Our bomb disposal unit needs a remote-controlled tracked robot that carries its water disruptor up to a suspect object while the crew stays in cover.
It will work in streets, stations and houses, and travel in an ordinary van.

1. Tool: our recoilless disruptor, 5 kg, 38 mm barrel, about 690 mm long, with its maker's own control unit.
2. Aim with the tracks standing still: 40° to each side, level at 700 mm above the ground, and straight down on a 200 mm parcel just ahead of the tracks. Stretched out level, the muzzle must reach 500 mm ahead of the main tracks.
3. Stairs up to 35° with 180 mm steps. At least 0.5 m/s on the flat.
4. Packed for the van: at most 900 mm long, 600 mm wide and 900 mm high, antenna included. At most 65 kg with the tool.
5. Two hours of mixed work on one charge, at 24 V to suit our chargers.
6. Rain, mud and dust. Whatever stands up high must survive a knock from a branch or table edge.
7. The operator must see ahead, behind and along the barrel.
8. A stop button or lost radio must cut all motion and make the tool safe within 0.5 s.
9. A damaged track must be opened and closed on site with hand tools.
10. Four robots a year. Aim for 30,000 US dollars each in bought parts and shop time, without the disruptor.

The maker is a small machine and sheet-metal shop. There is no money for moulds or casting patterns, and two fitters do all the assembly.

**Design reasoning**

**What the stairs ask**

At 35°, 180 mm steps put the nosings 180 / sin 35° = 314 mm apart. To rest on two nosings at all times, the robot needs 628 mm of track on the stairs. It must also get its nose over the first step.

I allow 50 kg at first. The pieces as sized add up to about 57.5 kg, or 564 N, so I use that for the loads. The slope takes 564 × sin 35° = 324 N, and a tenth of the normal load for rolling brings it to 370 N.

**Low tracks with flippers**

A plain track climbs a step well only if its front axle stands above the edge. For 180 mm that means a track over 360 mm tall, which lifts deck and arm. I keep the tracks 216 mm tall, with axles at 108 mm and 571.5 mm apart, and add a pair of driven flippers on the front axle line. Their tip wheels sit 260 mm out. Laid down, they stretch the ground contact to about 830 mm; upright, they cost no length.

Both flippers share one cross shaft. Separate drives would level the robot sideways, but need a second motor and gearbox.

**A track without a mould**

A moulded belt is ruled out at four robots a year. Each main track is an 08B chain of 128 links, with a rubber hose cleat on every second link. Hose is cut to length, pierced and riveted into aluminium channel. One cleat per track is screwed over the connecting link, so the track opens with hand tools.

The rear axle slides 14 mm outward from a new chain's position. That exceeds the 12.7 mm at which two links can come out.

**Two motors in a 188 mm hull**

Each track motor with gearhead, brake and encoder is 144 mm long. End to end on the axle line, two would need 288 mm. They lie one behind the other instead, 84 and 161 mm ahead of the rear axles, each driving its own axle by a short 06B chain. Motor and axle share a sliding carriage, so tensioning the track leaves the drive chain alone.

Each motor gives 0.53 × 26 × 25/15 = 23 Nm before losses; I rate the axle at 18. On the sprocket's 76.9 mm radius, both sides push with 2 × 18 / 0.0769 = 468 N, against the 370 needed. Speed is 75 rpm, or 0.6 m/s.

With the motors inside, the two 10 Ah packs go into side pods within the track loops.

**Three arm axes that stay put**

Aiming sideways with the tracks still needs a turret. Shoulder and wrist swing 170° and 180°, too far for a simple linear actuator. All three use single-start worm gearboxes, as do the flippers.

- **Shoulder:** the stretched arm and tool weigh on it with about 30 Nm. With the barrel pointing down, tool and fork hang some 0.1 m further out, which makes it 36. The drive gives 0.19 × 32 × 36 × 0.8 × 0.50 = 88 Nm, rated 70, peak 100.
- **Wrist:** the tool takes 5 × 9.81 × 0.104 = 5 Nm with the barrel upright, and fork and camera add about 1, against 18 rated.
- **Turret:** on 35° stairs, swung 45° aside, the stretched arm asks about 36 × sin 35° × sin 45° = 15 Nm, against 18 rated. A 60 × 76 mm crossed roller bearing carries weight and tilt; the gearbox's square passes only torque.
- **Flippers:** with the weight midway between the axles, lifting the nose takes 564 × 286/831 × 0.26 = 50 Nm, against 80 rated. The turret draws the weight forward, and 80 Nm suffices only up to 453 mm ahead of the rear axles: the centre of mass must be worked out. A friction limiter slips at 140.

One gearbox size would be simpler. But at 100 Nm the small wheel's teeth see 3,330 / (14 × 1.5) × 0.66 = 105 MPa in root shear, where I allow 92 for the bronze. The large wheel, module 2 and 20 mm wide, sees 46. It serves shoulder and flippers; the small one serves turret and wrist.

The large worm's lead angle is 5°, so it could creep when shaken, and its motors have brakes. Turret and wrist rest on their 4° worms and the friction of their gearheads.

One flipper may take the limiter's whole 140 Nm on its 14 mm square. That twists the square with 140,000 / (0.208 × 13.94³) = 248 MPa, and slightly more at the tapped hole in its end, so the cross shaft is 42CrMo4, tempered to 32 HRC and ground.

**Eyes that bend away**

Cameras look ahead and back from two masts, and a third looks along the barrel. A rigid mast would pass every knock to the deck. Each mast therefore stands on a close-wound spring with 250 N of initial tension at 12 mm radius, and stays upright up to 3 Nm. The radio mast asks about 1.6 Nm on a 35° slope.

**Made on the machines we have**

Hull sides, carriages, flipper plates and the tracks' sprockets are laser-cut, then milled. Pockets leave 2 mm of skin in the hull sides. Deck, floor, end covers and pod shells are 5052 sheet; the bent ones keep simple straight folds. Wheel hubs and axle housings are turned 6061; gearbox housings are milled from block. White ASA camera hoods are printed. Chains, worm wheels, gear motors, bearings and motor drivers are bought.

**Power, leads and stopping**

The packs feed the motor drivers through a 60 A fuse and an 80 A contactor; the drivers' limits add up to 45.5 A. The stop button breaks the contactor's coil circuit, and the controller opens it 0.3 s after the radio is lost. The tool's control unit has power only with the contactor in, the arming key turned and the controller's output on.

As far as the link, the arm's harness runs in 16 mm conduit, which bows out beside the turret to allow its swing. Lip seals close the shafts, gasket the seams, and drain valves the floor.

**Assembly and service**

1. Build the gearboxes on the bench.
2. Join hull sides and bulkheads round the cross shaft, then fit floor and electronics.
3. Add pods, wheels, tracks and flippers.
4. Fit deck, case and masts, then the arm. One cheek of each fork goes on before the other closes it.
5. Plug the tool and camera leads in through a side hatch in the case.

Packs are unplugged behind a small hatch, but removing one means taking off the pod's cover.

**Check against the brief**

1. Tool: met. The clamp is bored 38 mm and the arm is sized for 5 kg.
2. Aim: met. The turret swings 45° each way. The barrel lies level at 793 mm with the link upright, and at 700 mm with the link leaning 37° forward. Pointing down, with the link 20° forward of upright, the muzzle stands 254 mm up and 123 mm ahead of the tracks. Stretched level, it reaches 607 mm ahead.
3. Speed: met by calculation, 0.6 m/s. Stairs: pull and length suffice; grip and balance are to be tested.
4. Size: met. About 800 mm long with flippers upright and the tool over the hull, 526 wide over the flipper bolts, 813 high. Mass: about 57.5 kg against 65 allowed, to be weighed; my own 50 kg allowance is not held.
5. 24 V: met for the robot's supply. The lithium packs charge to 29.4 V; whether the unit's chargers give that must be asked. Two hours: to be tested. 2 × 25.2 × 10 = 504 Wh allows 250 W on average.
6. Weather and knocks: to be tested.
7. Views: three cameras look ahead, behind and along the barrel. How much the arm hides from the one that looks ahead is to be tested. The operator's console and its stop button aren't in the model yet and must be added.
8. Stop: set to 0.3 s on radio loss, at once by the button, to be tested. The disruptor's maker must say how soon its unit is safe without power.
9. Track repair: met. Two M4 screws free the joining cleat, and the connecting link under it opens the chain.
10. Cost: not costed. Hose cleats, shared gearbox parts, bought drives and the absence of moulds serve it. Parts and shop hours must be summed before release.

**Weak spots that stay open**

- Beyond 30° of turret swing its tail enters the flippers' circle, so the controller holds them forward of upright. It must also keep the tool clear of hull and masts. These poses must be mapped.
- Lifting the robot on flippers folded underneath takes 564 × 286/312 × 0.26 = 134 Nm, and passes the limiter's 140 once the weight lies 12 mm ahead of midway. If it slips, the nose drops on the hands of anyone mending a track. The controller therefore bars the flippers, from both sides, from the quarter turn between straight back and straight down, so the robot can't prop itself up on folded flippers. No hard stop backs this limit. One must be added, and a stand for track work.
- The shoulder has no slip clutch, since slipping would drop the tool. A shock of between five and six times the arm's weight, in its worst pose, brings its wheel to the allowed stress. The shock of a drop off a step must be worked out.

design.py (build123d, millimetres) builds the pieces and their assembly, and ends with product, the parts list, where each made piece names the folder of its shop programs. Its other words: bodies: what moves as one, the first standing still; joins: how the copies of a body hold; joints: a tree, each at 0 in the pose drawn; couples: gears, screws, belts and cables; rolls: how it runs on the floor; cables: drawn only; order: each copy with the way it comes from, and how far; show: about six seconds of the product at work; along: threaded on before the wire is fixed; yearly: how many are made in a year; spec: the ratings, loads, sizes and flows of such a product; drives: what moves each axis; tools: tool points with their payload. Part 1 of 5:

FILE: design.py
"""Tracked bomb disposal robot: two main tracks, two front flippers, and an arm (turret, shoulder, wrist) that aims a bought tool.
+y is forward and +x the robot's right side. The rear axle lies at y = 0."""
import math
from collections import defaultdict, namedtuple
from contextlib import contextmanager
from functools import cache

from build123d import *


# ---- Standard parts
PITCHES = {3: 0.5, 4: 0.7, 5: 0.8, 6: 1.0, 8: 1.25, 10: 1.5, 12: 1.75, 16: 1.5, 20: 1.5, 25: 1.5}
CLEAR = {3: 3.4, 4: 4.5, 5: 5.5, 6: 6.6, 8: 9.0}
SINK = 2.24  # head of an ISO 10642 screw, in diameters
BEARINGS = {"6001": (12, 28, 8), "6004": (20, 42, 12), "6005": (25, 47, 12), "6904": (20, 37, 9), "7902": (15, 28, 7), "32004": (20, 42, 15), "RA6008": (60, 76, 8)}
SEALS = {"worm": (15, 24, 5), "output": (20, 28, 4)}  # rotary lip seals of the gearboxes
SHIM_T = 0.5  # DIN 988 shims, picked at assembly between 0.1 and 1
CIRCLIPS = {28: (1.2, 29.4, 1.3), 42: (1.75, 44.5, 1.85)}  # DIN 472: thickness, groove diameter and width
KEY_W, KEY_SHAFT, KEY_HUB = 6, 3.5, 2.8  # DIN 6885 key and the depths of its keyways
NUT_M8 = (8, 13, 6.8)  # ISO 4032: thread, flats, height
LEAD_IN = 0.5  # chamfer on bores, spigots and shaft ends
SLIP = 0.04  # play of a spigot, taken off the shaft
JOURNAL_FIT = 0.01  # k5: a gearbox's shaft is so much larger than the bore of its bearings
HUB_FIT = 0.02  # N7: a hub that turns round its axle is bored so much smaller than its bearings
SQUARE, SQUARE_PLAY = 14, 0.06  # drive square on the flipper shaft and on the gearbox shafts: broached in the hub, ground so much smaller on the shaft
Chain = namedtuple("Chain", "pitch roller inside over pin width plate")
C08B = Chain(12.7, 8.51, 7.75, 11.3, 4.45, 17.0, 11.8)  # ISO 606 08B-1
C06B = Chain(9.525, 6.35, 5.72, 8.53, 3.28, 13.5, 8.2)  # ISO 606 06B-1
TAB_TOP, TAB_T, TAB_W, TAB_REACH, TAB_HOLES, TAB_HOLE = 8.9, 1.5, 11, 19, 25.4, 4.3  # ISO 606 K1 attachment
Loop = namedtuple("Loop", "chain teeth1 teeth2 links gap")  # gap: the angle of a tooth gap of the first sprocket


def pitch_radius(chain, teeth):
    return chain.pitch / 2 / math.sin(math.pi / teeth)


def centres(loop):
    """Distance between the sprockets at which the chain is taut."""
    step = pitch_radius(loop.chain, loop.teeth1) - pitch_radius(loop.chain, loop.teeth2)
    span = loop.links * loop.chain.pitch / 2
    for _ in range(20):
        lean = math.asin(step / span)
        wrapped = (loop.teeth1 + loop.teeth2) / 2 + (loop.teeth1 - loop.teeth2) * lean / math.pi
        span = (loop.links - wrapped) * loop.chain.pitch / 2 / math.cos(lean)
    return span


# ---- Pose
FLIPPER_ANGLE = 71  # above the forward horizontal
TURRET_ANGLE = 5 * 90 / 40  # to the left; the arm's angles are whole quarter turns of their worms
LINK_ANGLE = 13 * 90 / 36  # above the rearward horizontal
WRIST_ANGLE = 8 * 90 / 40  # muzzle, up from the line of the link

# ---- Tracks
TEETH, TIP_TEETH, PLATE_T = 38, 28, 6
WHEEL_ANGLE = -360 / TEETH
MAIN_LOOP = Loop(C08B, TEETH, TEETH, 128, WHEEL_ANGLE)
FLIPPER_LOOP = Loop(C08B, TEETH, TIP_TEETH, 74, WHEEL_ANGLE - FLIPPER_ANGLE)
WHEELBASE, FLIPPER_L = centres(MAIN_LOOP), centres(FLIPPER_LOOP)
TRACK_X, FLIPPER_X = 150, 224  # middles of the chains
MAIN_CLEAT_L, FLIPPER_CLEAT_L = 80, 56
HOSE_D, HOSE_BORE, HOSE_H = 22, 14, 20  # HOSE_H: its middle over the chain's pins
CARRIER_W, CARRIER_H, CARRIER_T = 23, 4, 1.2
STRIP_W, STRIP_T, STRIP_H = 8, 1.5, 13.1
RIVET_D, RIVET_HOLE, HEAD_HOLE = 4, 4.1, 8  # the heads of the joining cleat's two screws pass through its tread
JOINING = {"Main": (-1, -1.2), "Flipper": (1, 0)}  # the side of each loop on which its connecting link stands
AXLE_Z = pitch_radius(C08B, TEETH) + HOSE_H + HOSE_D / 2
SPIGOT_D, HUB_D, HUB_T, HUB_PCD = 52, 84, 8, 70
HUB_HOLE_D, HUB_HOLE_PCD = 12, 68  # lighten the hubs' flanges
WINDOW_R, WINDOW_W, WINDOW_FROM, WINDOW_ARC = 52, 17, 14, 30
STOCK_HOLE_D, STOCK_HOLE_PCD, STOCK_HOLE_AT = 8, 90, 69
WEB_T, WEB_D, TIP_WEB_D = 3, 138, 98  # the sprockets are hollowed on their hidden side
TOOTH_BEVEL, TOOTH_BEVEL_ANGLE = 1.5, 30  # leads the teeth in between the chain's plates
TIP_SPIGOT_D, TIP_HUB_D, TIP_PCD, TIP_HOLE_D, TIP_HOLE_R = 36, 56, 46, 12, 38

# ---- Hull. Heights in the hull count from the axles
HULL_X, SIDE_T, SIDE_H = 100, 6, 60
SKIN_T, END_T, BEND_R = 3, 2, 3
NOSE, NOSE_CUT, END_LIP, DECK_END = 61, 33, 24, 26
DECK_Z = AXLE_Z + SIDE_H + SKIN_T
INSIDE_X = HULL_X - SIDE_T
SEAM_YS = [30 + k * (WHEELBASE - 60) / 7 for k in range(8)]
LIP_YS = [-15, WHEELBASE + 15]
BULKHEAD_YS, BULKHEAD_T, BULKHEAD_SCREW = (200, 385, 532), 8, 30
SIDE_POCKETS = {-1: [(122, 191, 92), (209, 335, 92), (355, 376, 92), (394, 450, 92), (469, 523, 92), (66, 103, 84)],
                1: [(66, 103, 92), (122, 191, 84), (209, 335, 92), (355, 376, 92), (394, 450, 72), (469, 523, 72)]}  # from, to and height
SIDE_SKIN = 2  # what the pockets leave
PACK_SOCKET = (226, 0)  # behind each pod's hatch

# ---- Axles. Distances count outward from the middle of the hull
AXLE_D, COLLAR_D, SPACER_L = 20, 25, 6
HOUSING_D, HOUSING_T, HOUSING_PCD, HOUSING_END = 80, 6, 66, 134
REAR_SPIGOT_D, FRONT_SPIGOT_D = 50, 56
TAKE_UP, EASE = 15, 1  # a slot's travel, and how much of it slackens a new chain; the rest is more than the 12.7 that lets two links come out
SLOT_AT = EASE - TAKE_UP / 2
REAR_FLANGE, REAR_SCREWS = (88, 104, 14), [(y, z) for y in (-22, 22) for z in (-45, 45)]  # a key reaches them through the sprocket's windows
REAR_BEARINGS, FRONT_BEARING, HUB_BEARINGS = (93, 111), 111, (137, 222)  # inboard faces
HUB_RELIEF = 0.4  # the front hub is so much wider between its seats, where the inboard bearing passes
REAR_HUB_FROM, REAR_HUB_TO, AXLE_IN = 136, 160, 63
AXLE_KEYS = ((73, 14), (148, 20))  # middle and length
WASHER_D, FLIPPER_WASHER_D, WASHER_T, AXLE_CAP_D, AXLE_CAP_H = 36, 44, 3, 20, 11
REAR_BARREL_D, JACK_Y, JACK_SCREWS, JACK_H, JACK_BLOCK_H = 52, 56, 9, 10, 16
CROSS_D, CROSS_KEY_L, CROSS_WAIST, CROSS_WAISTS = 28, 28, 22, ((-72, -9), (52, 101))
FLIPPER_PLATE_X, FLIPPER_PLATE_T, ROOT_R, TIP_R = 240, 12, 50, 43
FLIPPER_HUB_D, FLIPPER_HUB_FLATS = 41, 32
SLIDER_D, SLIDER_T, TIP_AXLE_D, TIP_JACK = 44, 7, 12, 68
TIP_SPACER_L = 8

# ---- Track drives: gear motor, then a chain to the rear axle. Motor and axle share a carriage, so the jack bolt tensions only the track
DRIVE_LOOPS = {s: Loop(C06B, 25, 15, links, s * WHEEL_ANGLE) for s, links in ((-1, 38), (1, 54))}
DRIVE_T, DRIVE_FACE = 5.3, 83
CARRIAGE_T, CARRIAGE_H, CARRIAGE_EYE, CARRIAGE_ARM, CLIP_SUNK = 6, 100, 62, 12, 2.7
CARRIAGE_X, SHAFT_CLIP = INSIDE_X - CARRIAGE_T, (2, 47, 2.15)  # DIN 471: thickness, groove diameter and width
GIB_L, GIB_W, GIB_H, GIB_LIP, GIB_PLAY, GIB_SCREW = 42, 8, 11, 3.5, 0.1, 15
MOUNT_X, MOUNT_T, MOUNT_W, MOUNT_H, MOUNT_GAP, MOUNT_FOOT = 60, 6, 52, 92, 68, 6.5
MOUNT_SCREWS, MOUNT_TAKE_UP = [(y, z) for y in (-14, 14) for z in (-40, 40)], 5  # the mount's own slots take up the drive chain
MOUNT_SLOT_AT = MOUNT_TAKE_UP / 2 - EASE
TRACK_MOTOR_PCD, TRACK_MOTOR_BOSS = 40, 32
Motor = namedtuple("Motor", "d can_d brake_d gear can brake encoder")  # three diameters, four lengths
TRACK_MOTOR, FLIPPER_MOTOR = Motor(52, 60, 45, 65, 47, 22, 10), Motor(42, 40, 40, 55, 91, 25, 12)
SHOULDER_MOTOR, SMALL_MOTOR = Motor(42, 40, 40, 57, 70, 30, 14), Motor(36, 35, 0, 41, 57, 0, 0)
Shaft = namedtuple("Shaft", "d length key key_at key_l depth")  # DIN 6885 keys
TRACK_SHAFT, WORM_SHAFT = Shaft(12, 26, 4, 17, 16, 2.5), Shaft(9, 22, 3, 13, 14, 1.8)

# ---- Worm gearboxes. The output shaft lies along z, the worm along x below it, the motor at +x
Size = namedtuple("Size", "module teeth shift face worm_d worm_l bore radius")  # of wheel, worm and housing; the wheel's profile shift is in modules
LARGE = Size(2, 36, 0.23, 20, 23, 32, 80, 48)  # shoulder and flippers
SMALL = Size(1.5, 40, 0, 14, 21, 30, 65, 40)  # turret and wrist
WORM_NECK, BACKLASH = 17, 0.2
BOX_L, BOX_W, WHEEL_HUB, WHEEL_HUB_D, WHEEL_BORE, WHEEL_WEB = 96, 44, 28, 36, 22, 6
WHEEL_SEAT_END, WHEEL_FIT = WHEEL_HUB / 2 - 0.2, 0.03
COVER_T, COVER_OUT, COVER_BOSS, BOX_BEARING, END_FLOAT = 4, 30, 44, 15, 0.05
COVER_RIM, FLIPPER_COVER_OUT, CAGE_ROOM = BOX_W / 2 + COVER_T - 1, 37, 1
WORM_BEARING, WORM_END, WORM_SOCKET, WORM_SLOT, BELL_HOLES = 30, 46, 64, 49, 56
WORM_SEAL_D, WORM_SEAL_SEAT = SEALS["worm"][1], SEALS["worm"][2] + 0.5
BELL_W, BELL_L, BELL_BORE, BELL_SCREWS, MOTOR_FLANGE_T = 43.8, 22, 22, 35, 5
CAP_D, CAP_T, CAP_FLOOR, CAP_PCD, CAP_LEAD, MAGNET_SUNK = 43, 5.5, 1.5, 35, 2.3, 1
CAP_TURNS = {"shoulder": 0, "wrist": -90, "turret": -90, "flipper gear": 180}  # the wrist encoder's lead leaves toward the wrist's axis, between the saddle's legs
LEAD_BUSH_D, LEAD_BUSH_L = 3.2, 11
DRIVE_HUB_Z, DRIVE_HUB_D, DRIVE_HUB_T, DRIVE_HUB_PCD, PILOT, BOX_KEY_L = 31, 44, 7.5, 34, 1.5, 25
PINION_HUB_D, PINION_L, PINION_Z, PINION_TEETH_AT = 34, 18, FLIPPER_COVER_OUT + 1, 5
VENTS = {"shoulder": (150, -15), "wrist": (90, 15), "turret": (90, 15), "flipper gear": (180, -15)}  # angle and z of each box's filler and vent
FIN_W, FIN_PITCH, FIN_DEPTH, FIN_CUTTER = 3, 6, 2.5, 40
RING_FIN_FROM, RING_FIN_DEPTH = 25, 1.2  # the cooling grooves round the covers' bosses
BASE_SCREWS = [(x, z) for x in (-27, 27) for z in (-14, 14)]
TURRET_SCREWS = [(x, y) for x in (-43, 43) for y in (-16, 32)]
FLIPPER_BOX_SCREWS = [(-40, 40), (40, 40), (-35, -62), (32, -62)]
BOX_POST_L, BOX_POST_FOOT, FLIPPER_BOX_Z = 18, (28, 14, 3), 11
BOX_TAKE_UP, BOX_SCREW_SUNK, KEY_HOLE_D, KEY_HOLE_Z = 8, 3, 13, 49  # the flipper gearbox slides aft to take up 3 % of its chain's length
STAY_X, STAY_W, STAY_EYE, STAY_L, STAY_BUSH_D, STAY_ROD_L, STAY_ROD_IN = 41, 15, 42, 40, 32, 50, 8
FLIPPER_DRIVE_LOOP = Loop(C08B, 15, 21, 36, 0)
FLIPPER_DRIVE_TILT = math.degrees(math.asin(FLIPPER_BOX_Z / centres(FLIPPER_DRIVE_LOOP)))
FLIPPER_DRIVE_LOOP = FLIPPER_DRIVE_LOOP._replace(gap=180 + FLIPPER_DRIVE_TILT)
FLIPPER_BOX_X = INSIDE_X - BOX_POST_L - BOX_W / 2
FLIPPER_BOX_Y = WHEELBASE - math.sqrt(centres(FLIPPER_DRIVE_LOOP) ** 2 - FLIPPER_BOX_Z ** 2)
CHEEK_Z, CHEEK_T = DRIVE_HUB_Z + DRIVE_HUB_T - PILOT, 6
LIMITER_X = FLIPPER_BOX_X - PINION_Z - PINION_TEETH_AT
ENCODER_EARS, ENCODER_TURN = 36, 60


def worm_lead(size):
    return math.pi * size.module / math.cos(math.asin(size.module / size.worm_d))


def rolling_radius(size):
    return size.teeth * worm_lead(size) / 2 / math.pi


def wheel_radius(size):
    return rolling_radius(size) + size.shift * size.module


def worm_drop(size):
    return wheel_radius(size) + size.worm_d / 2


# ---- Pods
POD_W, POD_H, POD_T, POD_CLEAR, POD_COVER_T, POD_BEVEL, POD_LEDGE = 82, 60, 2, 104, 6, 5, 4
POD_END = math.sqrt(POD_CLEAR ** 2 - POD_H ** 2)
POD_POSTS = [(y, z) for y in (112, WHEELBASE - 112) for z in (-37, 37)]
POD_WINDOWS = [(125, 262, 92), (285, 330, 92), (360, 405, 92), (420, 448, 76)]  # from, to and height
HATCH_Y, HATCH_L, HATCH_H, HATCH_T = 179, 116, 84, 2
HATCH_SCREWS = [(y, z) for y in (-53, 53) for z in (-37, 37)]
HANDLE_L, HANDLE_H, HANDLE_CUP = 90, 60, (62, 34, 12)
HANDLE_SCREWS = [(y, z) for y in (-38, 38) for z in (-22, 22)]
BATTERY_Y, BATTERY, STRAP_T, STRAP_SCREW, PAD_GAP = 345, (150, 68, 70), 1.5, 46, 2
RAIL_L, RAIL_W, RAIL_BASE, RAIL_RIB, RAIL_H = 386, 24, 4, 6.8, 12.4
RAIL_RAMP, RAIL_DROP = 30, 7.5
POD_DRAIN, POD_DRAIN_D, LEDGE_LEAD = (337, -32), 4, 2
RAIL_SCREWS = [(y, x) for y in (-165, 0, 165) for x in (-8, 8)]

# ---- Deck. Heights count from its top
CASE_FROM, CASE_TO, CASE_W, CASE_H, CASE_SKIN, CASE_T = 254, 598, 160, 70, 1.5, 8
CASE_WALL_YS, CASE_WALL_H, CASE_WALL_SCREW = (258, 586), CASE_H - CASE_SKIN - CASE_T, 43
CASE_SIDE_SCREWS = [282 + 70 * k for k in range(5)]
CASE_POSTS, CASE_WINDOW = [(-71, 472), (71, 472)], (267, 458, 134)  # the window in its plate: from, to and width
SERVICE_Y, SERVICE_L, SERVICE_WINDOW = 387, 156, (138, 8, 57)  # the hatch in its right side; its opening's length, sill and head
SERVICE_SCREWS, SERVICE_FOOT = [SERVICE_Y + 70 * k for k in (-1, 0, 1)], 93.5
SERVICE_FEET = [(89, SERVICE_Y + y) for y in (-45, 45)]
CASE_FITTING, CASE_SOCKET, CASE_ELBOW = (-26, 32), (52, 44), (58, 282)
TURRET_Y, DISC_D, DISC_T = 522, 140, 16
PLATE_Z = CASE_H - CASE_SKIN  # the turret's bearing lies on the case plate
DISC_Z = CASE_H + 1.6
SLEW_BORE, SLEW_D, SLEW_H = BEARINGS["RA6008"]
SLEW_INNER, SLEW_OUTER, SLEW_LIP = 65, 70, 2  # the shoulders on its two rings
SLEW_NIP = 0.2  # hub and seat are so much lower than the rings, so that their screws clamp these
SEAT_FOOT_D, SEAT_D, SEAT_PCD, SKIRT_GAP = 98, 108, 89, 1
PIN_D, PIN_L, PIN_SUNK, PIN_R, PIN_SLOT = 6, 14, SLEW_H + SLEW_LIP, SEAT_PCD / 2, 8  # the turret's stop; its pin stands on the case plate
TAPE_W, TAPE_T, TAPE_GAP = 5, 1.5, 1  # foam under the edges of the case and the junction box
JUNCTION_Y, JUNCTION, JUNCTION_T, JUNCTION_LIP = 112, (157, 100, 70), 1.5, 14
JUNCTION_SCREWS = [(x, y) for x in (-87, 87) for y in (-32, 32)]
JUNCTION_FITTING, JUNCTION_ELBOW, JUNCTION_SWITCH = (16, -4), (54, 26), (-22, 10)
JUNCTION_STOP, ARMING_KEY, RESET_AT = (58, -28), (5, 26), (55, 45)  # on its top, on its rear wall between the masts, and on its front wall
CONDUIT_D, FITTING_HOLE, PANEL_HOLE, GROMMET_HOLE = 16, 20.5, 16.2, 12  # M20 x 1.5 conduit fittings, M16 switches
FITTING_WASHER = (36, FITTING_HOLE, 1.5)  # under the fitting of the arm's conduit: outside, bore and thickness
MAST_GLANDS = [(15, 54), (35, 54), (35, 35)]
DECK_FITTING, DECK_WAY, DECK_WAY_SIZE = (30, 182), (0, 124), (120, 56, 12)
VIDEO_AT, TOOL_UNIT_AT, BLOCK_AT = (42, 351), (42, 422), (-34, 78)
UNIT, UNIT_SOCKET_X, UNIT_SOCKET_H = (60, 42, 30), 22, 5  # the two units in the case have their sockets on top, just behind the hatch
VIDEO_SOCKETS, TOOL_SOCKETS = (-15, -7.5, 0, 7.5, 15), (-10, 10)
MAST_X, MAST_Y, MAST_D, MAST_WALL, MAST_TOP = 43, 13, 20, 1, 402
FOOT_SCREW, FOOT_W, FOOT_T, FOOT_H = 24, 28, 12, 44
SPRING_WIRE, SPRING_PITCH, SPRING_COILS, SPRING_R = 5, 5.1, 10, 12  # close-wound; the coils are drawn 0.1 apart
SPRING_PLUG_D, SPRING_PLUG_L, SPRING_PLUG_SHANK, SPRING_PLUG_BORE, MAST_PIN_D, MAST_PIN_AT = 21, 10, 24, 12, 3, 12
SPRING_L = SPRING_PITCH * SPRING_COILS + SPRING_WIRE
SPRING_AT = {-1: 150, 1: 47}
MAST_TIES, MAST_SLEEVE_AT, MAST_SLEEVE_L = {-1: (147, 211), 1: (120,)}, {-1: 214, 1: 183}, 13
CAMERA_AT = {-1: 250, 1: 230}
CLAMP_H, CLAMP_W, CLAMP_REACH, CLAMP_TAIL, CLAMP_PINCH, CLAMP_FLANGE, SLIT = 44, 28, 24, 26, 17, 7, 1.5
HOOD_W, HOOD_H, HOOD_TOP, HOOD_FOOT, HOOD_T, HOOD_BACK, CAMERA_PIVOT = 60, 64, 85, 55, 3, 7, 36
HOOD_SCREWS = [(x, z) for x in (-22, 22) for z in (-15, 0, 15)]
HOOD_BACK_AT, MAST_LEAD, WRIST_LEAD = -28, 12, (22, -20)
RADIO_AT, RADIO_BACK, RADIO_D, RADIO_L, BRACKET_H, ANTENNA_L = 314, 52, 38, 156, 46, 150
BRACKET_PINCH = [(y, z) for y in (17, -RADIO_BACK - 28) for z in (10, BRACKET_H - 10)]

# ---- Electronics on the floor
DRIVER_YS, DRIVER_X, DRIVER_SCREWS = (255, 340), -48, [(x, y) for x in (-33, 33) for y in (-28, 28)]
CONTACTOR_AT, FUSE_AT, PARALLEL_AT, EAR = (12, 250), (12, 335), (0, 116), 27
DRAINS = [(0, 40), (-40, 555)]
BOARD_AT, BOARD, BOARD_H = (-46, 458), (90, 120, 1.6), 7
BOARD_HOLES = [(x, y) for x in (-40, 40) for y in (-55, 55)]
BRIDGES, GAP_PAD = [(23, 10), (23, 35)], (14, 10, 7.5)  # a soft pad under each motor bridge leads its heat to the floor
BOARD_PLUGS = {"supply": (-25.5, -53), "power": (-11, -53), "stop": (1, -53), "contactor": (11.5, -53), "drivers": (23, -53), "reset": (29, -44),
               "left brake": (-38, -42), "right brake": (-38, -32), "flipper brake": (-38, -22), "shoulder brake": (-38, -12), "laser": (-38, -2), "tool": (-38, 14), "video": (-38, 34),
               "flipper encoder": (38, -41), "shaft encoder": (38, -26), "turret encoder": (38, -11), "turret": (37, 10), "wrist": (37, 35), "arm encoders": (18, 53)}

# ---- Arm. The tube that lies over the case holds the shoulder's motor and is free at its rear end
SHOULDER_AHEAD, FOOT_BLOCK_H, FOOT_BLOCK_W = 22, 20, 82
FOOT_BLOCK_SCREWS = [(x, y) for x in (-28, 38) for y in (-35, 35)]
SHOULDER_Z = DISC_Z + DISC_T + FOOT_BLOCK_H + BOX_W / 2 + worm_drop(LARGE)
MOTOR_TUBE_FROM, MOTOR_TUBE_L, MOTOR_TUBE_D = 80, 198, 50
TUBE_BORE, TUBE_SEAT_L, TUBE_CAP_D = 40, 152, 41
TEE_AT, TEE, TEE_OUT, TEE_SCREW = 175, (36, 42, 32), 40, 16
TEE_TOP, TEE_SCREW_SUNK = TEE_OUT + 14, 12
TEE_SPOT_D, TEE_SPOT_AT = 5, 17  # spot faces on the tube, under the tee, where its two threads start
TUBE_LEADS = (TEE_AT - 1.2, TEE_AT + 2.5)  # the leads of the shoulder's motor and encoder lie side by side in one bush
LINK_L, LINK_W, LINK_WALL, LINK_ROOT, PLUG_L = 340, 50, 3, 60, 52
PLUG_FLANGE, CHEEK_LIP, CHEEK_LIP_H = 3, 5, 3
LINK_SCREWS = [(LINK_ROOT + x, y) for x in (11, 41) for y in (-13, 13)]
CLIP_XS, CLIP_UP, CLIP_OUT, CLIP_SCREWS = (134, 258), 4, 22, [(-5, -18), (5, -18)]
BOOT_FROM, CONDUIT_END, BOOT_END, BOOT_HOLES = 268, 277, 283, ((-1.5, 7.2), (4.2, 2.4))  # the conduit's end; place and size of the boot's two outlets
BARREL_H, BARREL_D, FORK_W, FORK_H = 104, 38, 52, 86
SADDLE_L, SADDLE_FROM, CLAMP_CAP_H, CLAMP_GAP, CLAMP_SUNK, CLAMP_NOTCH = 56, 62, 31, 0.5, 14, 10
TONGUE, TONGUE_SCREWS = (36, 30, 8), (-10, 10)  # on the clamp's cap; the wrist's hood sits on it
ARCH_W, ARCH_H = 46, 82.5  # the saddle passes over the end of the wrist's worm
FORK_SCREWS, FORK_SPARE_HOLE = [(x, 69) for x in (-20, 20)], (11, 47)
TOOL_SCREWS = [(x, z) for x in (-20, 20) for z in (-23, 23)]
LASER_D, LASER_H, LASER_OUT, LASER_SCREWS = 10, 106, 7, [(x, 93) for x in (-15, 15)]
MUZZLE, BREECH_FROM, BREECH_TO, BARREL_PORT = 400, -158, -282, -81
RANGES = {"turret": (-45, 45), "shoulder": (10, 180), "wrist": (-8, 172)}
OVERRUN = {"turret": 3, "shoulder": 3, "wrist": 2}  # degrees from each end of a range to its hard stop
LUG_TOP, LUG_REACH, LUG_FACE = {"shoulder": 30, "wrist": 42}, {"shoulder": 78, "wrist": 38}, 10  # reach: along the cheek, from the joint's axis
LUG_PIN_D, LUG_PIN_L, LUG_PIN_AT = 4, 14, 22  # two spring pins, so many degrees each side of the middle of the shoulder's lug


# ---- Features that many pieces share
def aim(origin, z_dir, x_dir=None):
    return Location(Plane(origin, x_dir=x_dir, z_dir=z_dir))


def ring_of(pcd, count, start=0):
    return [(pcd / 2 * math.cos(a), pcd / 2 * math.sin(a)) for a in (math.radians(start + k * 360 / count) for k in range(count))]


def on_top(points, z=0):
    return [Pos(x, y, z) for x, y in points]


def underneath(points, z=0):
    return [Pos(x, y, z) * Rot(180, 0, 0) for x, y in points]


def half_section(*corners):
    """Half the section of a round piece, from corners (diameter, z) or (diameter, z, chamfer)."""
    points = [Vector(c[0] / 2, 0, c[1]) for c in corners]
    outline = []
    for k, corner in enumerate(corners):
        beside = (points[k - 1], points[(k + 1) % len(points)])
        outline += [points[k] + (p - points[k]).normalized() * corner[2] for p in beside] if len(corner) > 2 else [points[k]]
    return Face(Wire.make_polygon(outline))


def cut(*corners):
    """Takes a round hollow out at each current location; the corners run from its mouth down."""
    add(Solid.revolve(half_section((0, corners[0][1]), *corners, *([(0, corners[-1][1])] if corners[-1][0] else [])), 360, Axis.Z), mode=Mode.SUBTRACT)


def tapped(d, depth, through=False):
    """A metric thread. A blind one has the tap drill's hole and point under it."""
    core, floor = d - PITCHES[d], depth + 2 * PITCHES[d]
    cut((d, 0), (d, -depth), *([] if through else [(core, -depth), (core, -floor), (0, -floor - 0.18 * core)]))


def drilled(d, depth):
    cut((d, 0), (d, -depth))


def countersunk(d, depth):
    cut((SINK * d, 0), (CLEAR[d], (CLEAR[d] - SINK * d) / 2), (CLEAR[d], -depth))


def counterbored(d, depth, sunk):
    head = {3: 6, 4: 8, 5: 9.5, 6: 11}[d]
    cut((head, 0), (head, -sunk), (CLEAR[d], -sunk), (CLEAR[d], -depth))


def seat(d, depth):
    """A bore that fits, with its lead-in."""
    cut((d + 2 * LEAD_IN, 0), (d, -LEAD_IN), (d, -depth))


def keyway(at, length, d, width=KEY_W, depth=KEY_SHAFT):
    """A closed keyway on the +x side of a shaft along z."""
    extrude(Plane((d / 2 - depth, 0, at), x_dir=(0, 0, 1), z_dir=(1, 0, 0)) * slot(length, width), amount=depth + 1, mode=Mode.SUBTRACT)


def slot(length, width):
    with BuildSketch() as sketch:
        SlotOverall(length, width)
    return sketch.sketch


def drive_square(z0, z1, flats):
    """Leaves a square between z0 and z1 of a shaft along z."""
    with Locations(*[Rot(0, 0, a) * Pos(flats / 2 + 5, 0, (z0 + z1) / 2) for a in range(0, 360, 90)]):
        Box(10, 30, abs(z1 - z0), mode=Mode.SUBTRACT)


def helical_groove(root, outside, width, angle, lead):
    """One right-hand turn of a groove about z that is so wide at its root. It starts on +x at z = 0."""
    flank = (outside + 1 - root) / 2 * math.tan(math.radians(angle))
    groove = half_section((root, -width / 2), (outside + 1, -width / 2 - flank), (outside + 1, width / 2 + flank), (root, width / 2))
    return Solid.sweep(groove, Wire([Edge.make_helix(lead, lead, (root + outside) / 4)]), is_frenet=True)


def tapered(r1, r2, length):
    """Two circles and their tangents."""
    sine = (r1 - r2) / length
    cosine = math.sqrt(1 - sine ** 2)
    with BuildSketch() as sketch:
        with BuildLine():
            a, b = (r1 * sine, r1 * cosine), (length + r2 * sine, r2 * cosine)
            ThreePointArc(a, (-r1, 0), (a[0], -a[1]))
            Line((a[0], -a[1]), (b[0], -b[1]))
            ThreePointArc((b[0], -b[1]), (length + r2, 0), b)
            Line(b, a)
        make_face()
    return sketch.sketch


def folded(thickness, radius, *corners):
    """Section of a bent sheet, from the corners of its middle line."""
    with BuildSketch() as sketch:
        with BuildLine():
            FilletPolyline(*corners, radius=radius + thickness / 2)
            offset(amount=thickness / 2, side=Side.BOTH, kind=Kind.ARC)
        make_face()
        for end, near in ((corners[0], corners[1]), (corners[-1], corners[-2])):
            with Locations(Location(end, (0, 0, math.degrees(math.atan2(end[1] - near[1], end[0] - near[0]))))):
                Rectangle(thickness, 1.2 * thickness, align=(Align.MIN, Align.CENTER), mode=Mode.SUBTRACT)
    return sketch.sketch


X, Y, Z, FLIP = (1, 0, 0), (0, 1, 0), (0, 0, 1), Rot(180, 0, 0)
AFT, LEFT, BELOW = (0, -1, 0), (-1, 0, 0), (0, 0, -1)
UP = (Align.CENTER, Align.CENTER, Align.MIN)
DOWN = (Align.CENTER, Align.CENTER, Align.MAX)


# ---- Chains and sprockets
def chain_pins(loop):
    """The pins, clockwise from the top of the first sprocket."""
    chain, span = loop.chain, centres(loop)
    r1, r2 = pitch_radius(chain, loop.teeth1), pitch_radius(chain, loop.teeth2)
    lean = math.degrees(math.asin((r1 - r2) / span))
    run, wrap = span * math.cos(math.radians(lean)) / chain.pitch, loop.teeth2 * (0.5 - lean / 180)
    first = (90 - lean - loop.gap) * loop.teeth1 / 360 % 1
    pins = []
    for s in (first + k for k in range(loop.links)):
        if s < run:
            pins.append(Vector(s * chain.pitch, r1).rotate(Axis.Z, -lean))
        elif s < run + wrap:
            pins.append(Vector(span, 0) + Vector(0, r2).rotate(Axis.Z, -lean - (s - run) * 360 / loop.teeth2))
        elif s < 2 * run + wrap:
            pins.append(Vector((2 * run + wrap - s) * chain.pitch, -r1).rotate(Axis.Z, lean))
        else:
            pins.append(Vector(0, -r1).rotate(Axis.Z, lean - (s - 2 * run - wrap) * 360 / loop.teeth1))
    return pins


def chain_links(loop):
    pins = chain_pins(loop)
    return [Location((p + q) / 2, (0, 0, math.degrees(math.atan2(q.Y - p.Y, q.X - p.X)))) for p, q in zip(pins, pins[1:] + pins[:1])]


def second_gap(loop):
    """The angle of a tooth gap of the second sprocket."""
    pin = max(chain_pins(loop), key=lambda p: p.X)
    return math.degrees(math.atan2(pin.Y, pin.X - centres(loop)))


def make_chain(loop, tabs=False):
    chain, ends = loop.chain, [(-loop.chain.pitch / 2, 0), (loop.chain.pitch / 2, 0)]
    outer_face = chain.over / 2 + 0.05
    with BuildPart() as inner:
        with BuildSketch(Plane.XY.offset(-chain.over / 2), Plane.XY.offset(chain.inside / 2)):
            SlotCenterToCenter(chain.pitch, chain.plate)
        extrude(amount=(chain.over - chain.inside) / 2)
        with Locations(*ends):
            Cylinder(chain.roller / 2, chain.inside)
            Cylinder(chain.pin / 2 + 0.04, chain.width, mode=Mode.SUBTRACT)
    with BuildPart() as outer:
        with BuildSketch(Plane.XY.offset(outer_face)):
            SlotCenterToCenter(chain.pitch, chain.plate)
            if tabs:
                Rectangle(TAB_W, TAB_TOP, align=(Align.CENTER, Align.MIN))
        extrude(amount=TAB_T)
        if tabs:
            with Locations((0, TAB_TOP - TAB_T / 2, outer_face)):
                Box(TAB_W, TAB_T, TAB_REACH - outer_face, align=UP)
            with Locations(aim((0, TAB_TOP, TAB_HOLES / 2), (0, 1, 0))):
                drilled(TAB_HOLE, TAB_T)
        mirror(about=Plane.XY)
        with Locations(*ends):
            Cylinder(chain.pin / 2, chain.width)
    return Part(Compound([(outer if k % 2 else inner).part.solid().moved(place) for k, place in enumerate(chain_links(loop))]).wrapped)


def tip_radius(chain, teeth):
    return pitch_radius(chain, teeth) + 0.2 * chain.pitch


def toothed(chain, teeth):
    """Outline of a sprocket with a tooth gap on +x."""
    r, radius = pitch_radius(chain, teeth), 0.505 * chain.roller + 0.1
    tips, spread = tip_radius(chain, teeth), math.radians(65 - 45 / teeth)
    x, y = r - radius * math.cos(spread), radius * math.sin(spread)
    mouth = y + (tips - x) / math.tan(spread)
    with BuildSketch() as gap:
        with BuildLine():
            ThreePointArc((x, y), (r - radius, 0), (x, -y))
            Polyline((x, -y), (tips, -mouth), (tips, mouth), (x, y))
        make_face()
    with BuildSketch() as outline:
        Circle(tips)
        with PolarLocations(0, teeth):
            add(gap.sketch, mode=Mode.SUBTRACT)
    return outline.sketch


def sprocket_plate(teeth, web):
    """A plate with bevelled teeth, hollowed from its top."""
    tips, run = 2 * tip_radius(C08B, teeth), 2 * TOOTH_BEVEL / math.tan(math.radians(TOOTH_BEVEL_ANGLE))
    extrude(toothed(C08B, teeth), amount=PLATE_T)
    for face, inward in ((0, 1), (PLATE_T, -1)):
        revolve(half_section((tips - run, face), (tips + run, face), (tips + run, face + 2 * inward * TOOTH_BEVEL)), Axis.Z, mode=Mode.SUBTRACT)
    with Locations((0, 0, PLATE_T)):
        drilled(web, PLATE_T - WEB_T)


def make_track_sprocket():
    with BuildPart() as part:
        sprocket_plate(TEETH, WEB_D)
        with BuildSketch():
            with PolarLocations(0, 4):
                SlotArc(Edge.make_circle(WINDOW_R, start_angle=WINDOW_FROM, end_angle=WINDOW_FROM + WINDOW_ARC), WINDOW_W)
            with Locations(*ring_of(STOCK_HOLE_PCD, 4, STOCK_HOLE_AT)):
                Circle(STOCK_HOLE_D / 2)
            with Locations(*ring_of(HUB_PCD, 4)):
                Circle(CLEAR[6] / 2)
            Circle(SPIGOT_D / 2)
        extrude(amount=PLATE_T, mode=Mode.SUBTRACT)
    return part.part


def make_tip_sprocket():
    with BuildPart() as part:
        sprocket_plate(TIP_TEETH, TIP_WEB_D)
        with BuildSketch():
            with Locations(*ring_of(2 * TIP_HOLE_R, 8, 22.5)):
                Circle(TIP_HOLE_D / 2)
            with Locations(*ring_of(TIP_PCD, 4)):
                Circle(CLEAR[5] / 2)
            Circle(TIP_SPIGOT_D / 2)
        extrude(amount=PLATE_T, mode=Mode.SUBTRACT)
    return part.part


def hub_holes():
    """In a cheek: the pilot for its drive hub, and countersunk holes for the hub's four screws and the one in the end of the shaft."""
    with Locations(*underneath([(0, 0)])):
        seat(DRIVE_HUB_D, PILOT)
    with Locations(*on_top(ring_of(DRIVE_HUB_PCD, 4), CHEEK_T)):
        countersunk(5, CHEEK_T)
    with Locations((0, 0, CHEEK_T)):
        countersunk(6, CHEEK_T)


def make_flipper_pinion():
    """Teeth and hub are one piece, on the square of the gearbox's shaft. The teeth lie close to the bearing."""
    with BuildPart() as part:
        revolve(half_section((0, 0), (PINION_HUB_D, 0, LEAD_IN), (PINION_HUB_D, PINION_L, LEAD_IN), (0, PINION_L)), Axis.Z)
        extrude(Pos(0, 0, PINION_TEETH_AT) * toothed(C08B, FLIPPER_DRIVE_LOOP.teeth1), amount=PLATE_T / 2, both=True)
        Box(SQUARE, SQUARE, PINION_L, align=UP, mode=Mode.SUBTRACT)
    return part.part


def make_drive_sprocket(teeth, bore, hub, length, key, key_top):
    """Bought, finished bored with a keyway. Its outer face lies on z = 0."""
    with BuildPart() as part:
        extrude(toothed(C06B, teeth), amount=-DRIVE_T)
        Cylinder(hub / 2, length, align=DOWN)
        drilled(bore, length)
        Box(key_top, key, length, align=(Align.MIN, Align.CENTER, Align.MAX), mode=Mode.SUBTRACT)
    return part.part


def make_axle_sprocket():
    return make_drive_sprocket(DRIVE_LOOPS[1].teeth1, AXLE_D, 38, DRIVE_FACE - AXLE_IN, KEY_W, AXLE_D / 2 + KEY_HUB)


def make_motor_sprocket():
    with BuildPart() as part:
        add(make_drive_sprocket(DRIVE_LOOPS[1].teeth2, 12, 24, 16, 4, 7.8))
        with Locations(aim((0, 12, -11), (0, 1, 0))):
            drilled(4, 8)
    return part.part


# ---- Cleats. Each lies along z; y points away from the chain's pins
def rivet_holes(height, depth, d=RIVET_HOLE):
    with Locations(*[aim((0, height, z), (0, 1, 0)) for z in (-TAB_HOLES / 2, TAB_HOLES / 2)]):
        drilled(d, depth)


def make_cleat(length, tread_holes=0):
    with BuildPart() as part:
        Cylinder(HOSE_D / 2, length)
        Cylinder(HOSE_BORE / 2, length, mode=Mode.SUBTRACT)
        rivet_holes(0, HOSE_D)
        if tread_holes:
            rivet_holes(HOSE_D / 2, HOSE_D / 2, tread_holes)
    return part.part


def make_main_cleat():
    return make_cleat(MAIN_CLEAT_L)


def make_flipper_cleat():
    return make_cleat(FLIPPER_CLEAT_L, RIVET_HOLE)


def make_main_joining_cleat():
    return make_cleat(MAIN_CLEAT_L, HEAD_HOLE)


def make_flipper_joining_cleat():
    return make_cleat(FLIPPER_CLEAT_L, HEAD_HOLE)


def make_carrier(length):
    with BuildPart() as part:
        with BuildSketch():
            Rectangle(CARRIER_W, CARRIER_H, align=(Align.CENTER, Align.MIN))
            with Locations((0, CARRIER_T)):
                Rectangle(CARRIER_W - 2 * CARRIER_T, CARRIER_H, align=(Align.CENTER, Align.MIN), mode=Mode.SUBTRACT)
        extrude(amount=length / 2, both=True)
        rivet_holes(CARRIER_T, CARRIER_T)
    return part.part


def make_main_carrier():
    return make_carrier(MAIN_CLEAT_L)


def make_flipper_carrier():
    return make_carrier(FLIPPER_CLEAT_L)


def make_strip(length):
    with BuildPart() as part:
        Box(STRIP_W, STRIP_T, length - 2, align=(Align.CENTER, Align.MIN, Align.CENTER))
        rivet_holes(STRIP_T, STRIP_T)
    return part.part


def make_main_strip():
    return make_strip(MAIN_CLEAT_L)


def make_flipper_strip():
    return make_strip(FLIPPER_CLEAT_L)


# ---- Hull. Pieces on its sides have x forward and z outward
def nose_corners(inset):
    """The upper two corners of the hull's end, so far inside its skin."""
    slide = inset * math.tan(math.radians(22.5))
    return (NOSE_CUT - NOSE + slide, SIDE_H - inset), (inset - NOSE, SIDE_H - NOSE_CUT - slide)


def flipper_box_holes():
    return [(FLIPPER_BOX_Y - x, FLIPPER_BOX_Z + y) for x, y in FLIPPER_BOX_SCREWS]


def flipper_box_slots():
    return shifted(flipper_box_holes(), (EASE - BOX_TAKE_UP / 2, 0))


def gib_places(s):
    return [(centres(DRIVE_LOOPS[s]) + SLOT_AT, k * ((CARRIAGE_H + GIB_W) / 2 + GIB_PLAY)) for k in (1, -1)]


def make_hull_side(s):
    top, front = nose_corners(END_T)
    step = NOSE_CUT - NOSE + END_LIP + 0.5
    quarter = [(step, SIDE_H), (step, SIDE_H - END_T), top, front]
    rear = quarter + [(y, -z) for y, z in quarter[::-1]]
    with BuildPart() as part:
        with BuildSketch() as outline:
            Polygon(*rear, *[(WHEELBASE - y, -z) for y, z in rear], align=None)
            fillet([v for v in outline.vertices() if abs(v.X - WHEELBASE / 2) > WHEELBASE / 2 - step + 1], BEND_R)
            with Locations((SLOT_AT, 0)):
                SlotCenterToCenter(TAKE_UP, REAR_SPIGOT_D + 0.2, mode=Mode.SUBTRACT)
        extrude(amount=SIDE_T)
        with BuildSketch():
            for y0, y1, height in SIDE_POCKETS[s]:
                with Locations(((y0 + y1) / 2, 0)):
                    RectangleRounded(y1 - y0, height, 7.5)
        extrude(amount=SIDE_T - SIDE_SKIN, mode=Mode.SUBTRACT)
        with Locations((WHEELBASE, 0, SIDE_T)):
            seat(FRONT_SPIGOT_D, SIDE_T)
        with Locations((*PACK_SOCKET, SIDE_T)):
            drilled(FITTING_HOLE, SIDE_T)
        with Locations(*on_top(shifted(REAR_SCREWS, (SLOT_AT, 0)), SIDE_T)):
            tapped(5, SIDE_T, through=True)
        threads = shifted(ring_of(HOUSING_PCD, 6, 30), (WHEELBASE, 0)) + [(y + k * GIB_SCREW, z) for y, z in gib_places(s) for k in (-1, 1)] + POD_POSTS
        threads += [(y, k * z) for y, z in ((JACK_Y, JACK_SCREWS), (BATTERY_Y, STRAP_SCREW)) for k in (-1, 1)]
        with Locations(*on_top(threads, SIDE_T)):
            tapped(4, SIDE_T, through=True)
        with Locations(*[(y, k * BULKHEAD_SCREW, SIDE_T) for y in BULKHEAD_YS for k in (-1, 1)]):
            countersunk(4, SIDE_T)
        if s > 0:
            for width, depth in ((10, BOX_SCREW_SUNK), (CLEAR[5], SIDE_T)):
                with BuildSketch(Plane.XY.offset(SIDE_T)):
                    with Locations(*flipper_box_slots()):
                        SlotCenterToCenter(BOX_TAKE_UP, width)
                extrude(amount=-depth, mode=Mode.SUBTRACT)
        else:
            with Locations(*on_top(shifted(ring_of(2 * ENCODER_EARS, 2, ENCODER_TURN), (WHEELBASE, 0)), SIDE_T)):
                tapped(3, SIDE_T, through=True)
        for ys, height in ((SEAM_YS, SIDE_H), (LIP_YS, SIDE_H - END_T)):
            with Locations(*[aim((y, k * height, SIDE_T / 2), (0, k, 0)) for y in ys for k in (-1, 1)]):
                tapped(3, 8)
    return part.part


def make_left_hull_side():
    return make_hull_side(-1)


def make_right_hull_side():
    return make_hull_side(1)

def make_bulkhead():
    with BuildPart() as part:
        with BuildSketch() as outline:
            Rectangle(2 * INSIDE_X, 2 * SIDE_H)
            with Locations((0, -10)):
                Rectangle(2 * INSIDE_X - 30, 2 * SIDE_H + 2, mode=Mode.SUBTRACT)
            fillet(outline.vertices().group_by(Axis.Y)[1], 30)
        extrude(amount=BULKHEAD_T / 2, both=True)
        with Locations(*[aim((s * INSIDE_X, k * BULKHEAD_SCREW, 0), (s, 0, 0)) for s in (-1, 1) for k in (-1, 1)]):
            tapped(4, 10)
    return part.part


def make_end_cover():
    top, front = nose_corners(END_T / 2)
    lip = NOSE_CUT - NOSE + END_LIP
    upper = [(lip, top[1]), top, front]
    with BuildPart() as part:
        extrude(Plane.YZ * folded(END_T, BEND_R, *upper, *[(y, -z) for y, z in upper[::-1]]), amount=HULL_X, both=True)
        with BuildSketch(Plane.XY.offset(SIDE_H)):
            with Locations((-MAST_X, lip), (MAST_X, lip)):
                RectangleRounded(14, 32, 3)  # room for the screws under the deck
        extrude(amount=-END_T, mode=Mode.SUBTRACT)
        with Locations(*[(s * (HULL_X - SIDE_T / 2), LIP_YS[0], SIDE_H) for s in (-1, 1)]):
            drilled(CLEAR[3], 2 * SIDE_H)
    return part.part


def seam_holes(ys=(*SEAM_YS, *LIP_YS)):
    return [(s * (HULL_X - SIDE_T / 2), y) for s in (-1, 1) for y in ys]


def hull_skin():
    with BuildSketch() as sketch:
        with Locations((0, WHEELBASE / 2)):
            RectangleRounded(2 * (HULL_X + POD_T), WHEELBASE + 2 * DECK_END, 2)
        with Locations(*seam_holes()):
            Circle(CLEAR[3] / 2, mode=Mode.SUBTRACT)
    return sketch.sketch


def shifted(points, by):
    return [(x + by[0], y + by[1]) for x, y in points]


def ears(at):
    return shifted([(0, -EAR), (0, EAR)], at)


def deck_threads():
    return ears(VIDEO_AT) + ears(TOOL_UNIT_AT) + shifted([(-EAR, 0), (EAR, 0)], BLOCK_AT)


def floor_threads():
    return [p for y in DRIVER_YS for p in shifted(DRIVER_SCREWS, (DRIVER_X, y))] + ears(CONTACTOR_AT) + ears(FUSE_AT) + ears(PARALLEL_AT)


def make_floor():
    with BuildPart() as part:
        extrude(hull_skin(), amount=SKIN_T)
        with Locations(*on_top(floor_threads(), SKIN_T)):
            tapped(3, SKIN_T, through=True)
        with Locations(*on_top(shifted(BOARD_HOLES, BOARD_AT), SKIN_T)):
            drilled(4.2, SKIN_T)  # self-clinching standoffs
        with Locations(*on_top(DRAINS, SKIN_T)):
            drilled(GROMMET_HOLE, SKIN_T)
    return part.part


def case_wall_screws():
    return [(s * CASE_WALL_SCREW, y) for s in (-1, 1) for y in CASE_WALL_YS]


def mast_foot_screws():
    return [(s * MAST_X, MAST_Y + k * FOOT_SCREW) for s in (-1, 1) for k in (-1, 1)]


def make_deck():
    with BuildPart() as part:
        extrude(hull_skin(), amount=-SKIN_T)
        with Locations(*case_wall_screws()):
            drilled(CLEAR[4], SKIN_T)
        with Locations(*underneath(CASE_POSTS, -SKIN_T)):
            countersunk(4, SKIN_T)  # the flipper gearbox lies close under one of them
        with Locations(*mast_foot_screws()):
            drilled(CLEAR[5], SKIN_T)
        with Locations(*shifted(JUNCTION_SCREWS, (0, JUNCTION_Y)), *deck_threads(), *SERVICE_FEET):
            tapped(3, SKIN_T, through=True)
        with Locations(DECK_FITTING):
            drilled(FITTING_HOLE, SKIN_T)
        with BuildSketch():
            with Locations(DECK_WAY):
                RectangleRounded(*DECK_WAY_SIZE)
        extrude(amount=-SKIN_T, mode=Mode.SUBTRACT)
    return part.part


# ---- Axles and hubs. z counts outward from the middle of the hull
def circlip_groove(bore, z, under=0):
    _, d, width = CIRCLIPS[bore]
    return [(bore - under, z + width), (d, z + width), (d, z), (bore - under, z)]


def make_rear_housing():
    """Its flange keeps the hull's slot covered over the whole take-up; its spigot draws the drive's carriage along."""
    (_, bore, width), (_, groove, groove_width) = BEARINGS["6004"], SHAFT_CLIP
    inner, end, spigot, clip = REAR_BEARINGS[0], DRIVE_FACE + 1, REAR_SPIGOT_D - SLIP, CARRIAGE_X + CLIP_SUNK
    with BuildPart() as part:
        revolve(half_section((36, end), (spigot, end, LEAD_IN), (spigot, clip - groove_width), (groove, clip - groove_width), (groove, clip), (spigot, clip),
                             (spigot, HULL_X), (REAR_BARREL_D, HULL_X), (REAR_BARREL_D, HOUSING_END, 1), (bore, HOUSING_END, LEAD_IN),
                             *circlip_groove(bore, REAR_BEARINGS[1] + width), (bore, inner), (36, inner)), Axis.Z)
        with BuildSketch(Plane.XY.offset(HULL_X)):
            RectangleRounded(*REAR_FLANGE)
            Circle(spigot / 2, mode=Mode.SUBTRACT)
            with Locations(*REAR_SCREWS):
                SlotCenterToCenter(TAKE_UP, CLEAR[5], mode=Mode.SUBTRACT)
        extrude(amount=HOUSING_T)
    return part.part


def make_front_housing():
    _, bore, width = BEARINGS["6005"]
    flange, stop = HULL_X + HOUSING_T, FRONT_BEARING + width
    with BuildPart() as part:
        revolve(half_section((bore, INSIDE_X, LEAD_IN), (FRONT_SPIGOT_D - SLIP, INSIDE_X, LEAD_IN), (FRONT_SPIGOT_D - SLIP, HULL_X), (HOUSING_D, HULL_X), (HOUSING_D, flange, LEAD_IN),
                             (54, flange), (54, HOUSING_END, 3), (27, HOUSING_END), (27, stop + 8), (40, stop + 8), (40, stop + SHIM_T, 0.3), (bore, stop + SHIM_T)), Axis.Z)
        with Locations(*on_top(ring_of(HOUSING_PCD, 6, 30), flange)):
            drilled(CLEAR[4], HOUSING_T)
    return part.part


def make_rear_axle():
    inner, outer, collar = AXLE_IN + 0.5, REAR_HUB_TO - 0.5, REAR_BEARINGS[1] + BEARINGS["6004"][2]
    with BuildPart() as part:
        revolve(half_section((0, inner), (AXLE_D - SLIP, inner, LEAD_IN), (AXLE_D - SLIP, REAR_BEARINGS[0] - 1), (AXLE_D, REAR_BEARINGS[0]), (AXLE_D, collar), (COLLAR_D, collar, 1), (COLLAR_D, REAR_HUB_FROM),
                             (AXLE_D - SLIP, REAR_HUB_FROM), (AXLE_D - SLIP, outer, LEAD_IN), (0, outer)), Axis.Z)
        for at, length in AXLE_KEYS:
            keyway(at, length, AXLE_D)
        with Locations(Pos(0, 0, outer), *underneath([(0, 0)], inner)):
            tapped(8, 16)
    return part.part


def hub_lightening():
    return ring_of(HUB_HOLE_PCD, 4, 30) + ring_of(HUB_HOLE_PCD, 4, 60)


def make_rear_hub():
    face = TRACK_X + PLATE_T / 2 - WEB_T
    with BuildPart() as part:
        revolve(half_section((AXLE_D, REAR_HUB_FROM, LEAD_IN), (44, REAR_HUB_FROM), (44, face - HUB_T), (HUB_D, face - HUB_T, 1), (HUB_D, face), (SPIGOT_D - SLIP, face),
                             (SPIGOT_D - SLIP, REAR_HUB_TO, 5), (AXLE_D, REAR_HUB_TO, LEAD_IN)), Axis.Z)
        with Locations((0, 0, REAR_HUB_FROM)):
            Box(AXLE_D / 2 + KEY_HUB, KEY_W, REAR_HUB_TO - REAR_HUB_FROM, align=(Align.MIN, Align.CENTER, Align.MIN), mode=Mode.SUBTRACT)
        with Locations(*on_top(ring_of(HUB_PCD, 4), face)):
            tapped(6, HUB_T, through=True)
        with Locations(*on_top(hub_lightening(), face)):
            drilled(HUB_HOLE_D, HUB_T)
    return part.part


def make_front_hub():
    _, bore, width = BEARINGS["6004"]
    main, flipper = TRACK_X - PLATE_T / 2 + WEB_T, FLIPPER_X + PLATE_T / 2 - WEB_T
    inner, outer, spigot = HUB_BEARINGS[0] - 2, FLIPPER_PLATE_X - 2, SPIGOT_D - SLIP
    tight, free, between = bore - HUB_FIT, bore + HUB_RELIEF, (HUB_BEARINGS[0] + width, HUB_BEARINGS[1])
    with BuildPart() as part:
        revolve(half_section((36, inner), (spigot, inner, LEAD_IN), (spigot, main), (HUB_D, main), (HUB_D, main + HUB_T), (48, main + HUB_T), (48, flipper - HUB_T), (HUB_D, flipper - HUB_T),
                             (HUB_D, flipper), (spigot, flipper), (spigot, outer, LEAD_IN), (tight, outer, LEAD_IN), *circlip_groove(bore, HUB_BEARINGS[1] + width, HUB_FIT),
                             (tight, between[1]), (free, between[1] - 1), (free, between[0] + 1), (tight, between[0]), (tight, HUB_BEARINGS[0]), (36, HUB_BEARINGS[0])), Axis.Z)
        with Locations(*on_top(ring_of(HUB_PCD, 4), flipper), *underneath(ring_of(HUB_PCD, 4), main)):
            tapped(6, HUB_T, through=True)
        with Locations(*on_top(hub_lightening(), flipper), *underneath(hub_lightening(), main)):
            drilled(HUB_HOLE_D, HUB_T)
    return part.part


def make_cross_shaft(to_grind=0):
    end = FLIPPER_PLATE_X + FLIPPER_PLATE_T - 0.5
    middle, collar, axle = (d + to_grind for d in (CROSS_D, COLLAR_D, AXLE_D))
    half = [(middle, FRONT_BEARING, LEAD_IN), (collar, FRONT_BEARING), (collar, HUB_BEARINGS[0], LEAD_IN), (axle, HUB_BEARINGS[0]), (axle, end, LEAD_IN), (0, end)]
    with BuildPart() as part:
        waists = [c for z0, z1 in CROSS_WAISTS[::-1] for c in ((middle, z1), (CROSS_WAIST, z1 - 8), (CROSS_WAIST, z0 + 8), (middle, z0))][::-1]
        revolve(half_section(*[(d, -z, *c) for d, z, *c in half[::-1]], *waists, *half), Axis.Z)
        keyway(LIMITER_X, CROSS_KEY_L, CROSS_D, 8, 4)
        for s in (-1, 1):
            drive_square(s * (FLIPPER_PLATE_X - SPACER_L - 0.3), s * end, SQUARE - SQUARE_PLAY + to_grind)
        with Locations(Pos(0, 0, end), *underneath([(0, 0)], -end)):
            tapped(8, 16)
    return part.part


def make_sleeve(d, bore, length):
    with BuildPart() as part:
        revolve(half_section((bore, 0), (d, 0, 0.3), (d, length, 0.3), (bore, length)), Axis.Z)
    return part.part


def make_axle_spacer():
    return make_sleeve(COLLAR_D, AXLE_D + 0.1, SPACER_L)


def make_sprocket_spacer():
    return make_sleeve(COLLAR_D, AXLE_D + 0.1, REAR_BEARINGS[0] - DRIVE_FACE)


def make_hub_sleeve():
    return make_sleeve(COLLAR_D, AXLE_D + 0.5, HUB_BEARINGS[1] - HUB_BEARINGS[0] - BEARINGS["6004"][2])


def make_gearbox_post():
    """Its foot keeps the slot in the hull's side covered."""
    length, width, height = BOX_POST_FOOT
    with BuildPart() as part:
        extrude(slot(length, width), amount=height)
        Cylinder(6, BOX_POST_L, align=UP)
        with Locations((0, 0, BOX_POST_L)):
            drilled(CLEAR[5], BOX_POST_L)
    return part.part


def make_washer(d):
    with BuildPart() as part:
        revolve(half_section((CLEAR[8], 0), (d, 0), (d, WASHER_T, 1), (CLEAR[8], WASHER_T)), Axis.Z)
    return part.part


def make_axle_washer():
    return make_washer(WASHER_D)


def make_flipper_washer():
    return make_washer(FLIPPER_WASHER_D)


def make_axle_cap():
    """Holds the rear hub on; its boss guards the screw's head."""
    with BuildPart() as part:
        revolve(half_section((CLEAR[8], 0), (WASHER_D, 0), (WASHER_D, WASHER_T, 1), (AXLE_CAP_D, WASHER_T), (AXLE_CAP_D, AXLE_CAP_H, 1), (15, AXLE_CAP_H), (15, WASHER_T), (CLEAR[8], WASHER_T)), Axis.Z)
    return part.part


def make_jack_block():
    with BuildPart() as part:
        Box(12, 28, JACK_BLOCK_H, align=UP)
        with Locations((0, -JACK_SCREWS, JACK_BLOCK_H), (0, JACK_SCREWS, JACK_BLOCK_H)):
            drilled(CLEAR[4], JACK_BLOCK_H)
        with Locations(aim((6, 0, JACK_H), (1, 0, 0))):
            tapped(6, 12, through=True)
    return part.part


def make_motor_mount():
    height = CARRIAGE_X - MOUNT_X
    with BuildPart() as part:
        with BuildSketch():
            RectangleRounded(MOUNT_W, MOUNT_H, 6)
        extrude(amount=height)
        with Locations((0, 0, MOUNT_T)):
            Box(MOUNT_W, MOUNT_GAP, height, align=UP, mode=Mode.SUBTRACT)  # the chain runs between the feet
        with BuildSketch():
            with Locations(*MOUNT_SCREWS):
                SlotCenterToCenter(MOUNT_TAKE_UP, 8)
        extrude(amount=height - MOUNT_FOOT, mode=Mode.SUBTRACT)
        with BuildSketch():
            with Locations(*MOUNT_SCREWS):
                SlotCenterToCenter(MOUNT_TAKE_UP, CLEAR[4])
        extrude(amount=height, mode=Mode.SUBTRACT)
        with Locations(*underneath([(0, 0)])):
            seat(TRACK_MOTOR_BOSS, MOUNT_T)
        with Locations(*on_top(ring_of(TRACK_MOTOR_PCD, 4, 45), MOUNT_T)):
            drilled(CLEAR[4], MOUNT_T)
    return part.part


def make_carriage(s):
    """Its eye lies on the rear axle's housing; its pad carries the motor's mount and slides under two gibs."""
    motor = centres(DRIVE_LOOPS[s])
    window = (CARRIAGE_EYE / 2 + 3, motor + MOUNT_W / 2 - 8)
    with BuildPart() as part:
        with BuildSketch() as outline:
            Circle(CARRIAGE_EYE / 2)
            Rectangle(motor, CARRIAGE_EYE, align=(Align.MIN, Align.CENTER))
            with Locations((motor, 0)):
                Rectangle(MOUNT_W, CARRIAGE_H)
            fillet([v for v in outline.vertices() if v.X > CARRIAGE_EYE / 2], 3)
            with Locations((sum(window) / 2, 0)):
                RectangleRounded(window[1] - window[0], CARRIAGE_EYE - 2 * CARRIAGE_ARM, 8, mode=Mode.SUBTRACT)
        extrude(amount=CARRIAGE_T)
        with BuildSketch():  # the circlip lies sunk, clear of the sprocket
            with Locations((-CARRIAGE_EYE / 2, 0)):
                SlotCenterToCenter(CARRIAGE_EYE, CARRIAGE_EYE - 2)
                Rectangle(CARRIAGE_EYE + 2 * CARRIAGE_ARM, CARRIAGE_H)
        extrude(amount=CLIP_SUNK, mode=Mode.SUBTRACT)
        with Locations((0, 0, CARRIAGE_T)):
            seat(REAR_SPIGOT_D, CARRIAGE_T)
        with Locations(*on_top(shifted(MOUNT_SCREWS, (motor + MOUNT_SLOT_AT, 0)), CARRIAGE_T)):
            tapped(4, CARRIAGE_T, through=True)
    return part.part


def make_left_carriage():
    return make_carriage(-1)


def make_right_carriage():
    return make_carriage(1)


def make_gib():
    """Its foot lies on z = 0, and its lip reaches to -y over the carriage."""
    with BuildPart() as part:
        Box(GIB_L, GIB_W, GIB_H, align=UP)
        with Locations((0, -GIB_W / 2, GIB_H)):
            Box(GIB_L, GIB_LIP, GIB_H - CARRIAGE_T - GIB_PLAY, align=(Align.CENTER, Align.MAX, Align.MAX))
        with Locations((-GIB_SCREW, 0, GIB_H), (GIB_SCREW, 0, GIB_H)):
            drilled(CLEAR[4], GIB_H)
    return part.part


# ---- Flippers
def make_flipper_plate():
    with BuildPart() as part:
        extrude(tapered(ROOT_R, TIP_R, FLIPPER_L), amount=FLIPPER_PLATE_T, dir=(0, 0, 1))
        with BuildSketch():
            RectangleRounded(FLIPPER_HUB_FLATS, FLIPPER_HUB_FLATS, 3)
            with Locations((FLIPPER_L - SLOT_AT, 0)):
                SlotCenterToCenter(TAKE_UP, TIP_AXLE_D + 0.2)
        extrude(amount=FLIPPER_PLATE_T, mode=Mode.SUBTRACT)
        with BuildSketch(Plane.XY.offset(FLIPPER_PLATE_T)):
            with Locations((FLIPPER_L - SLOT_AT, 0)):
                SlotCenterToCenter(TAKE_UP, SLIDER_D + 0.4)
            with Locations((FLIPPER_L, 0)):
                Rectangle(TIP_JACK, 6.5, align=(Align.MAX, Align.CENTER))
        extrude(amount=-SLIDER_T, mode=Mode.SUBTRACT)
        with BuildSketch(Plane.XY.offset(FLIPPER_PLATE_T)):
            with Locations((FLIPPER_L - TIP_JACK + 6, 0)):
                RectangleRounded(12, 28, 3)  # the jack screw's head bears on this pocket's wall
        extrude(amount=-SLIDER_T - 1.5, mode=Mode.SUBTRACT)
        with BuildSketch() as hollow:
            add(tapered(ROOT_R - 6, TIP_R - 6, FLIPPER_L))
            Circle(28, mode=Mode.SUBTRACT)
            with Locations((FLIPPER_L - TIP_JACK - 5, 0)):
                Rectangle(FLIPPER_L, 2 * ROOT_R, align=(Align.MIN, Align.CENTER), mode=Mode.SUBTRACT)
            fillet(hollow.vertices().group_by(Axis.X)[-1], 10)
        extrude(amount=FLIPPER_PLATE_T - 3.5, dir=Z, mode=Mode.SUBTRACT)
    return part.part
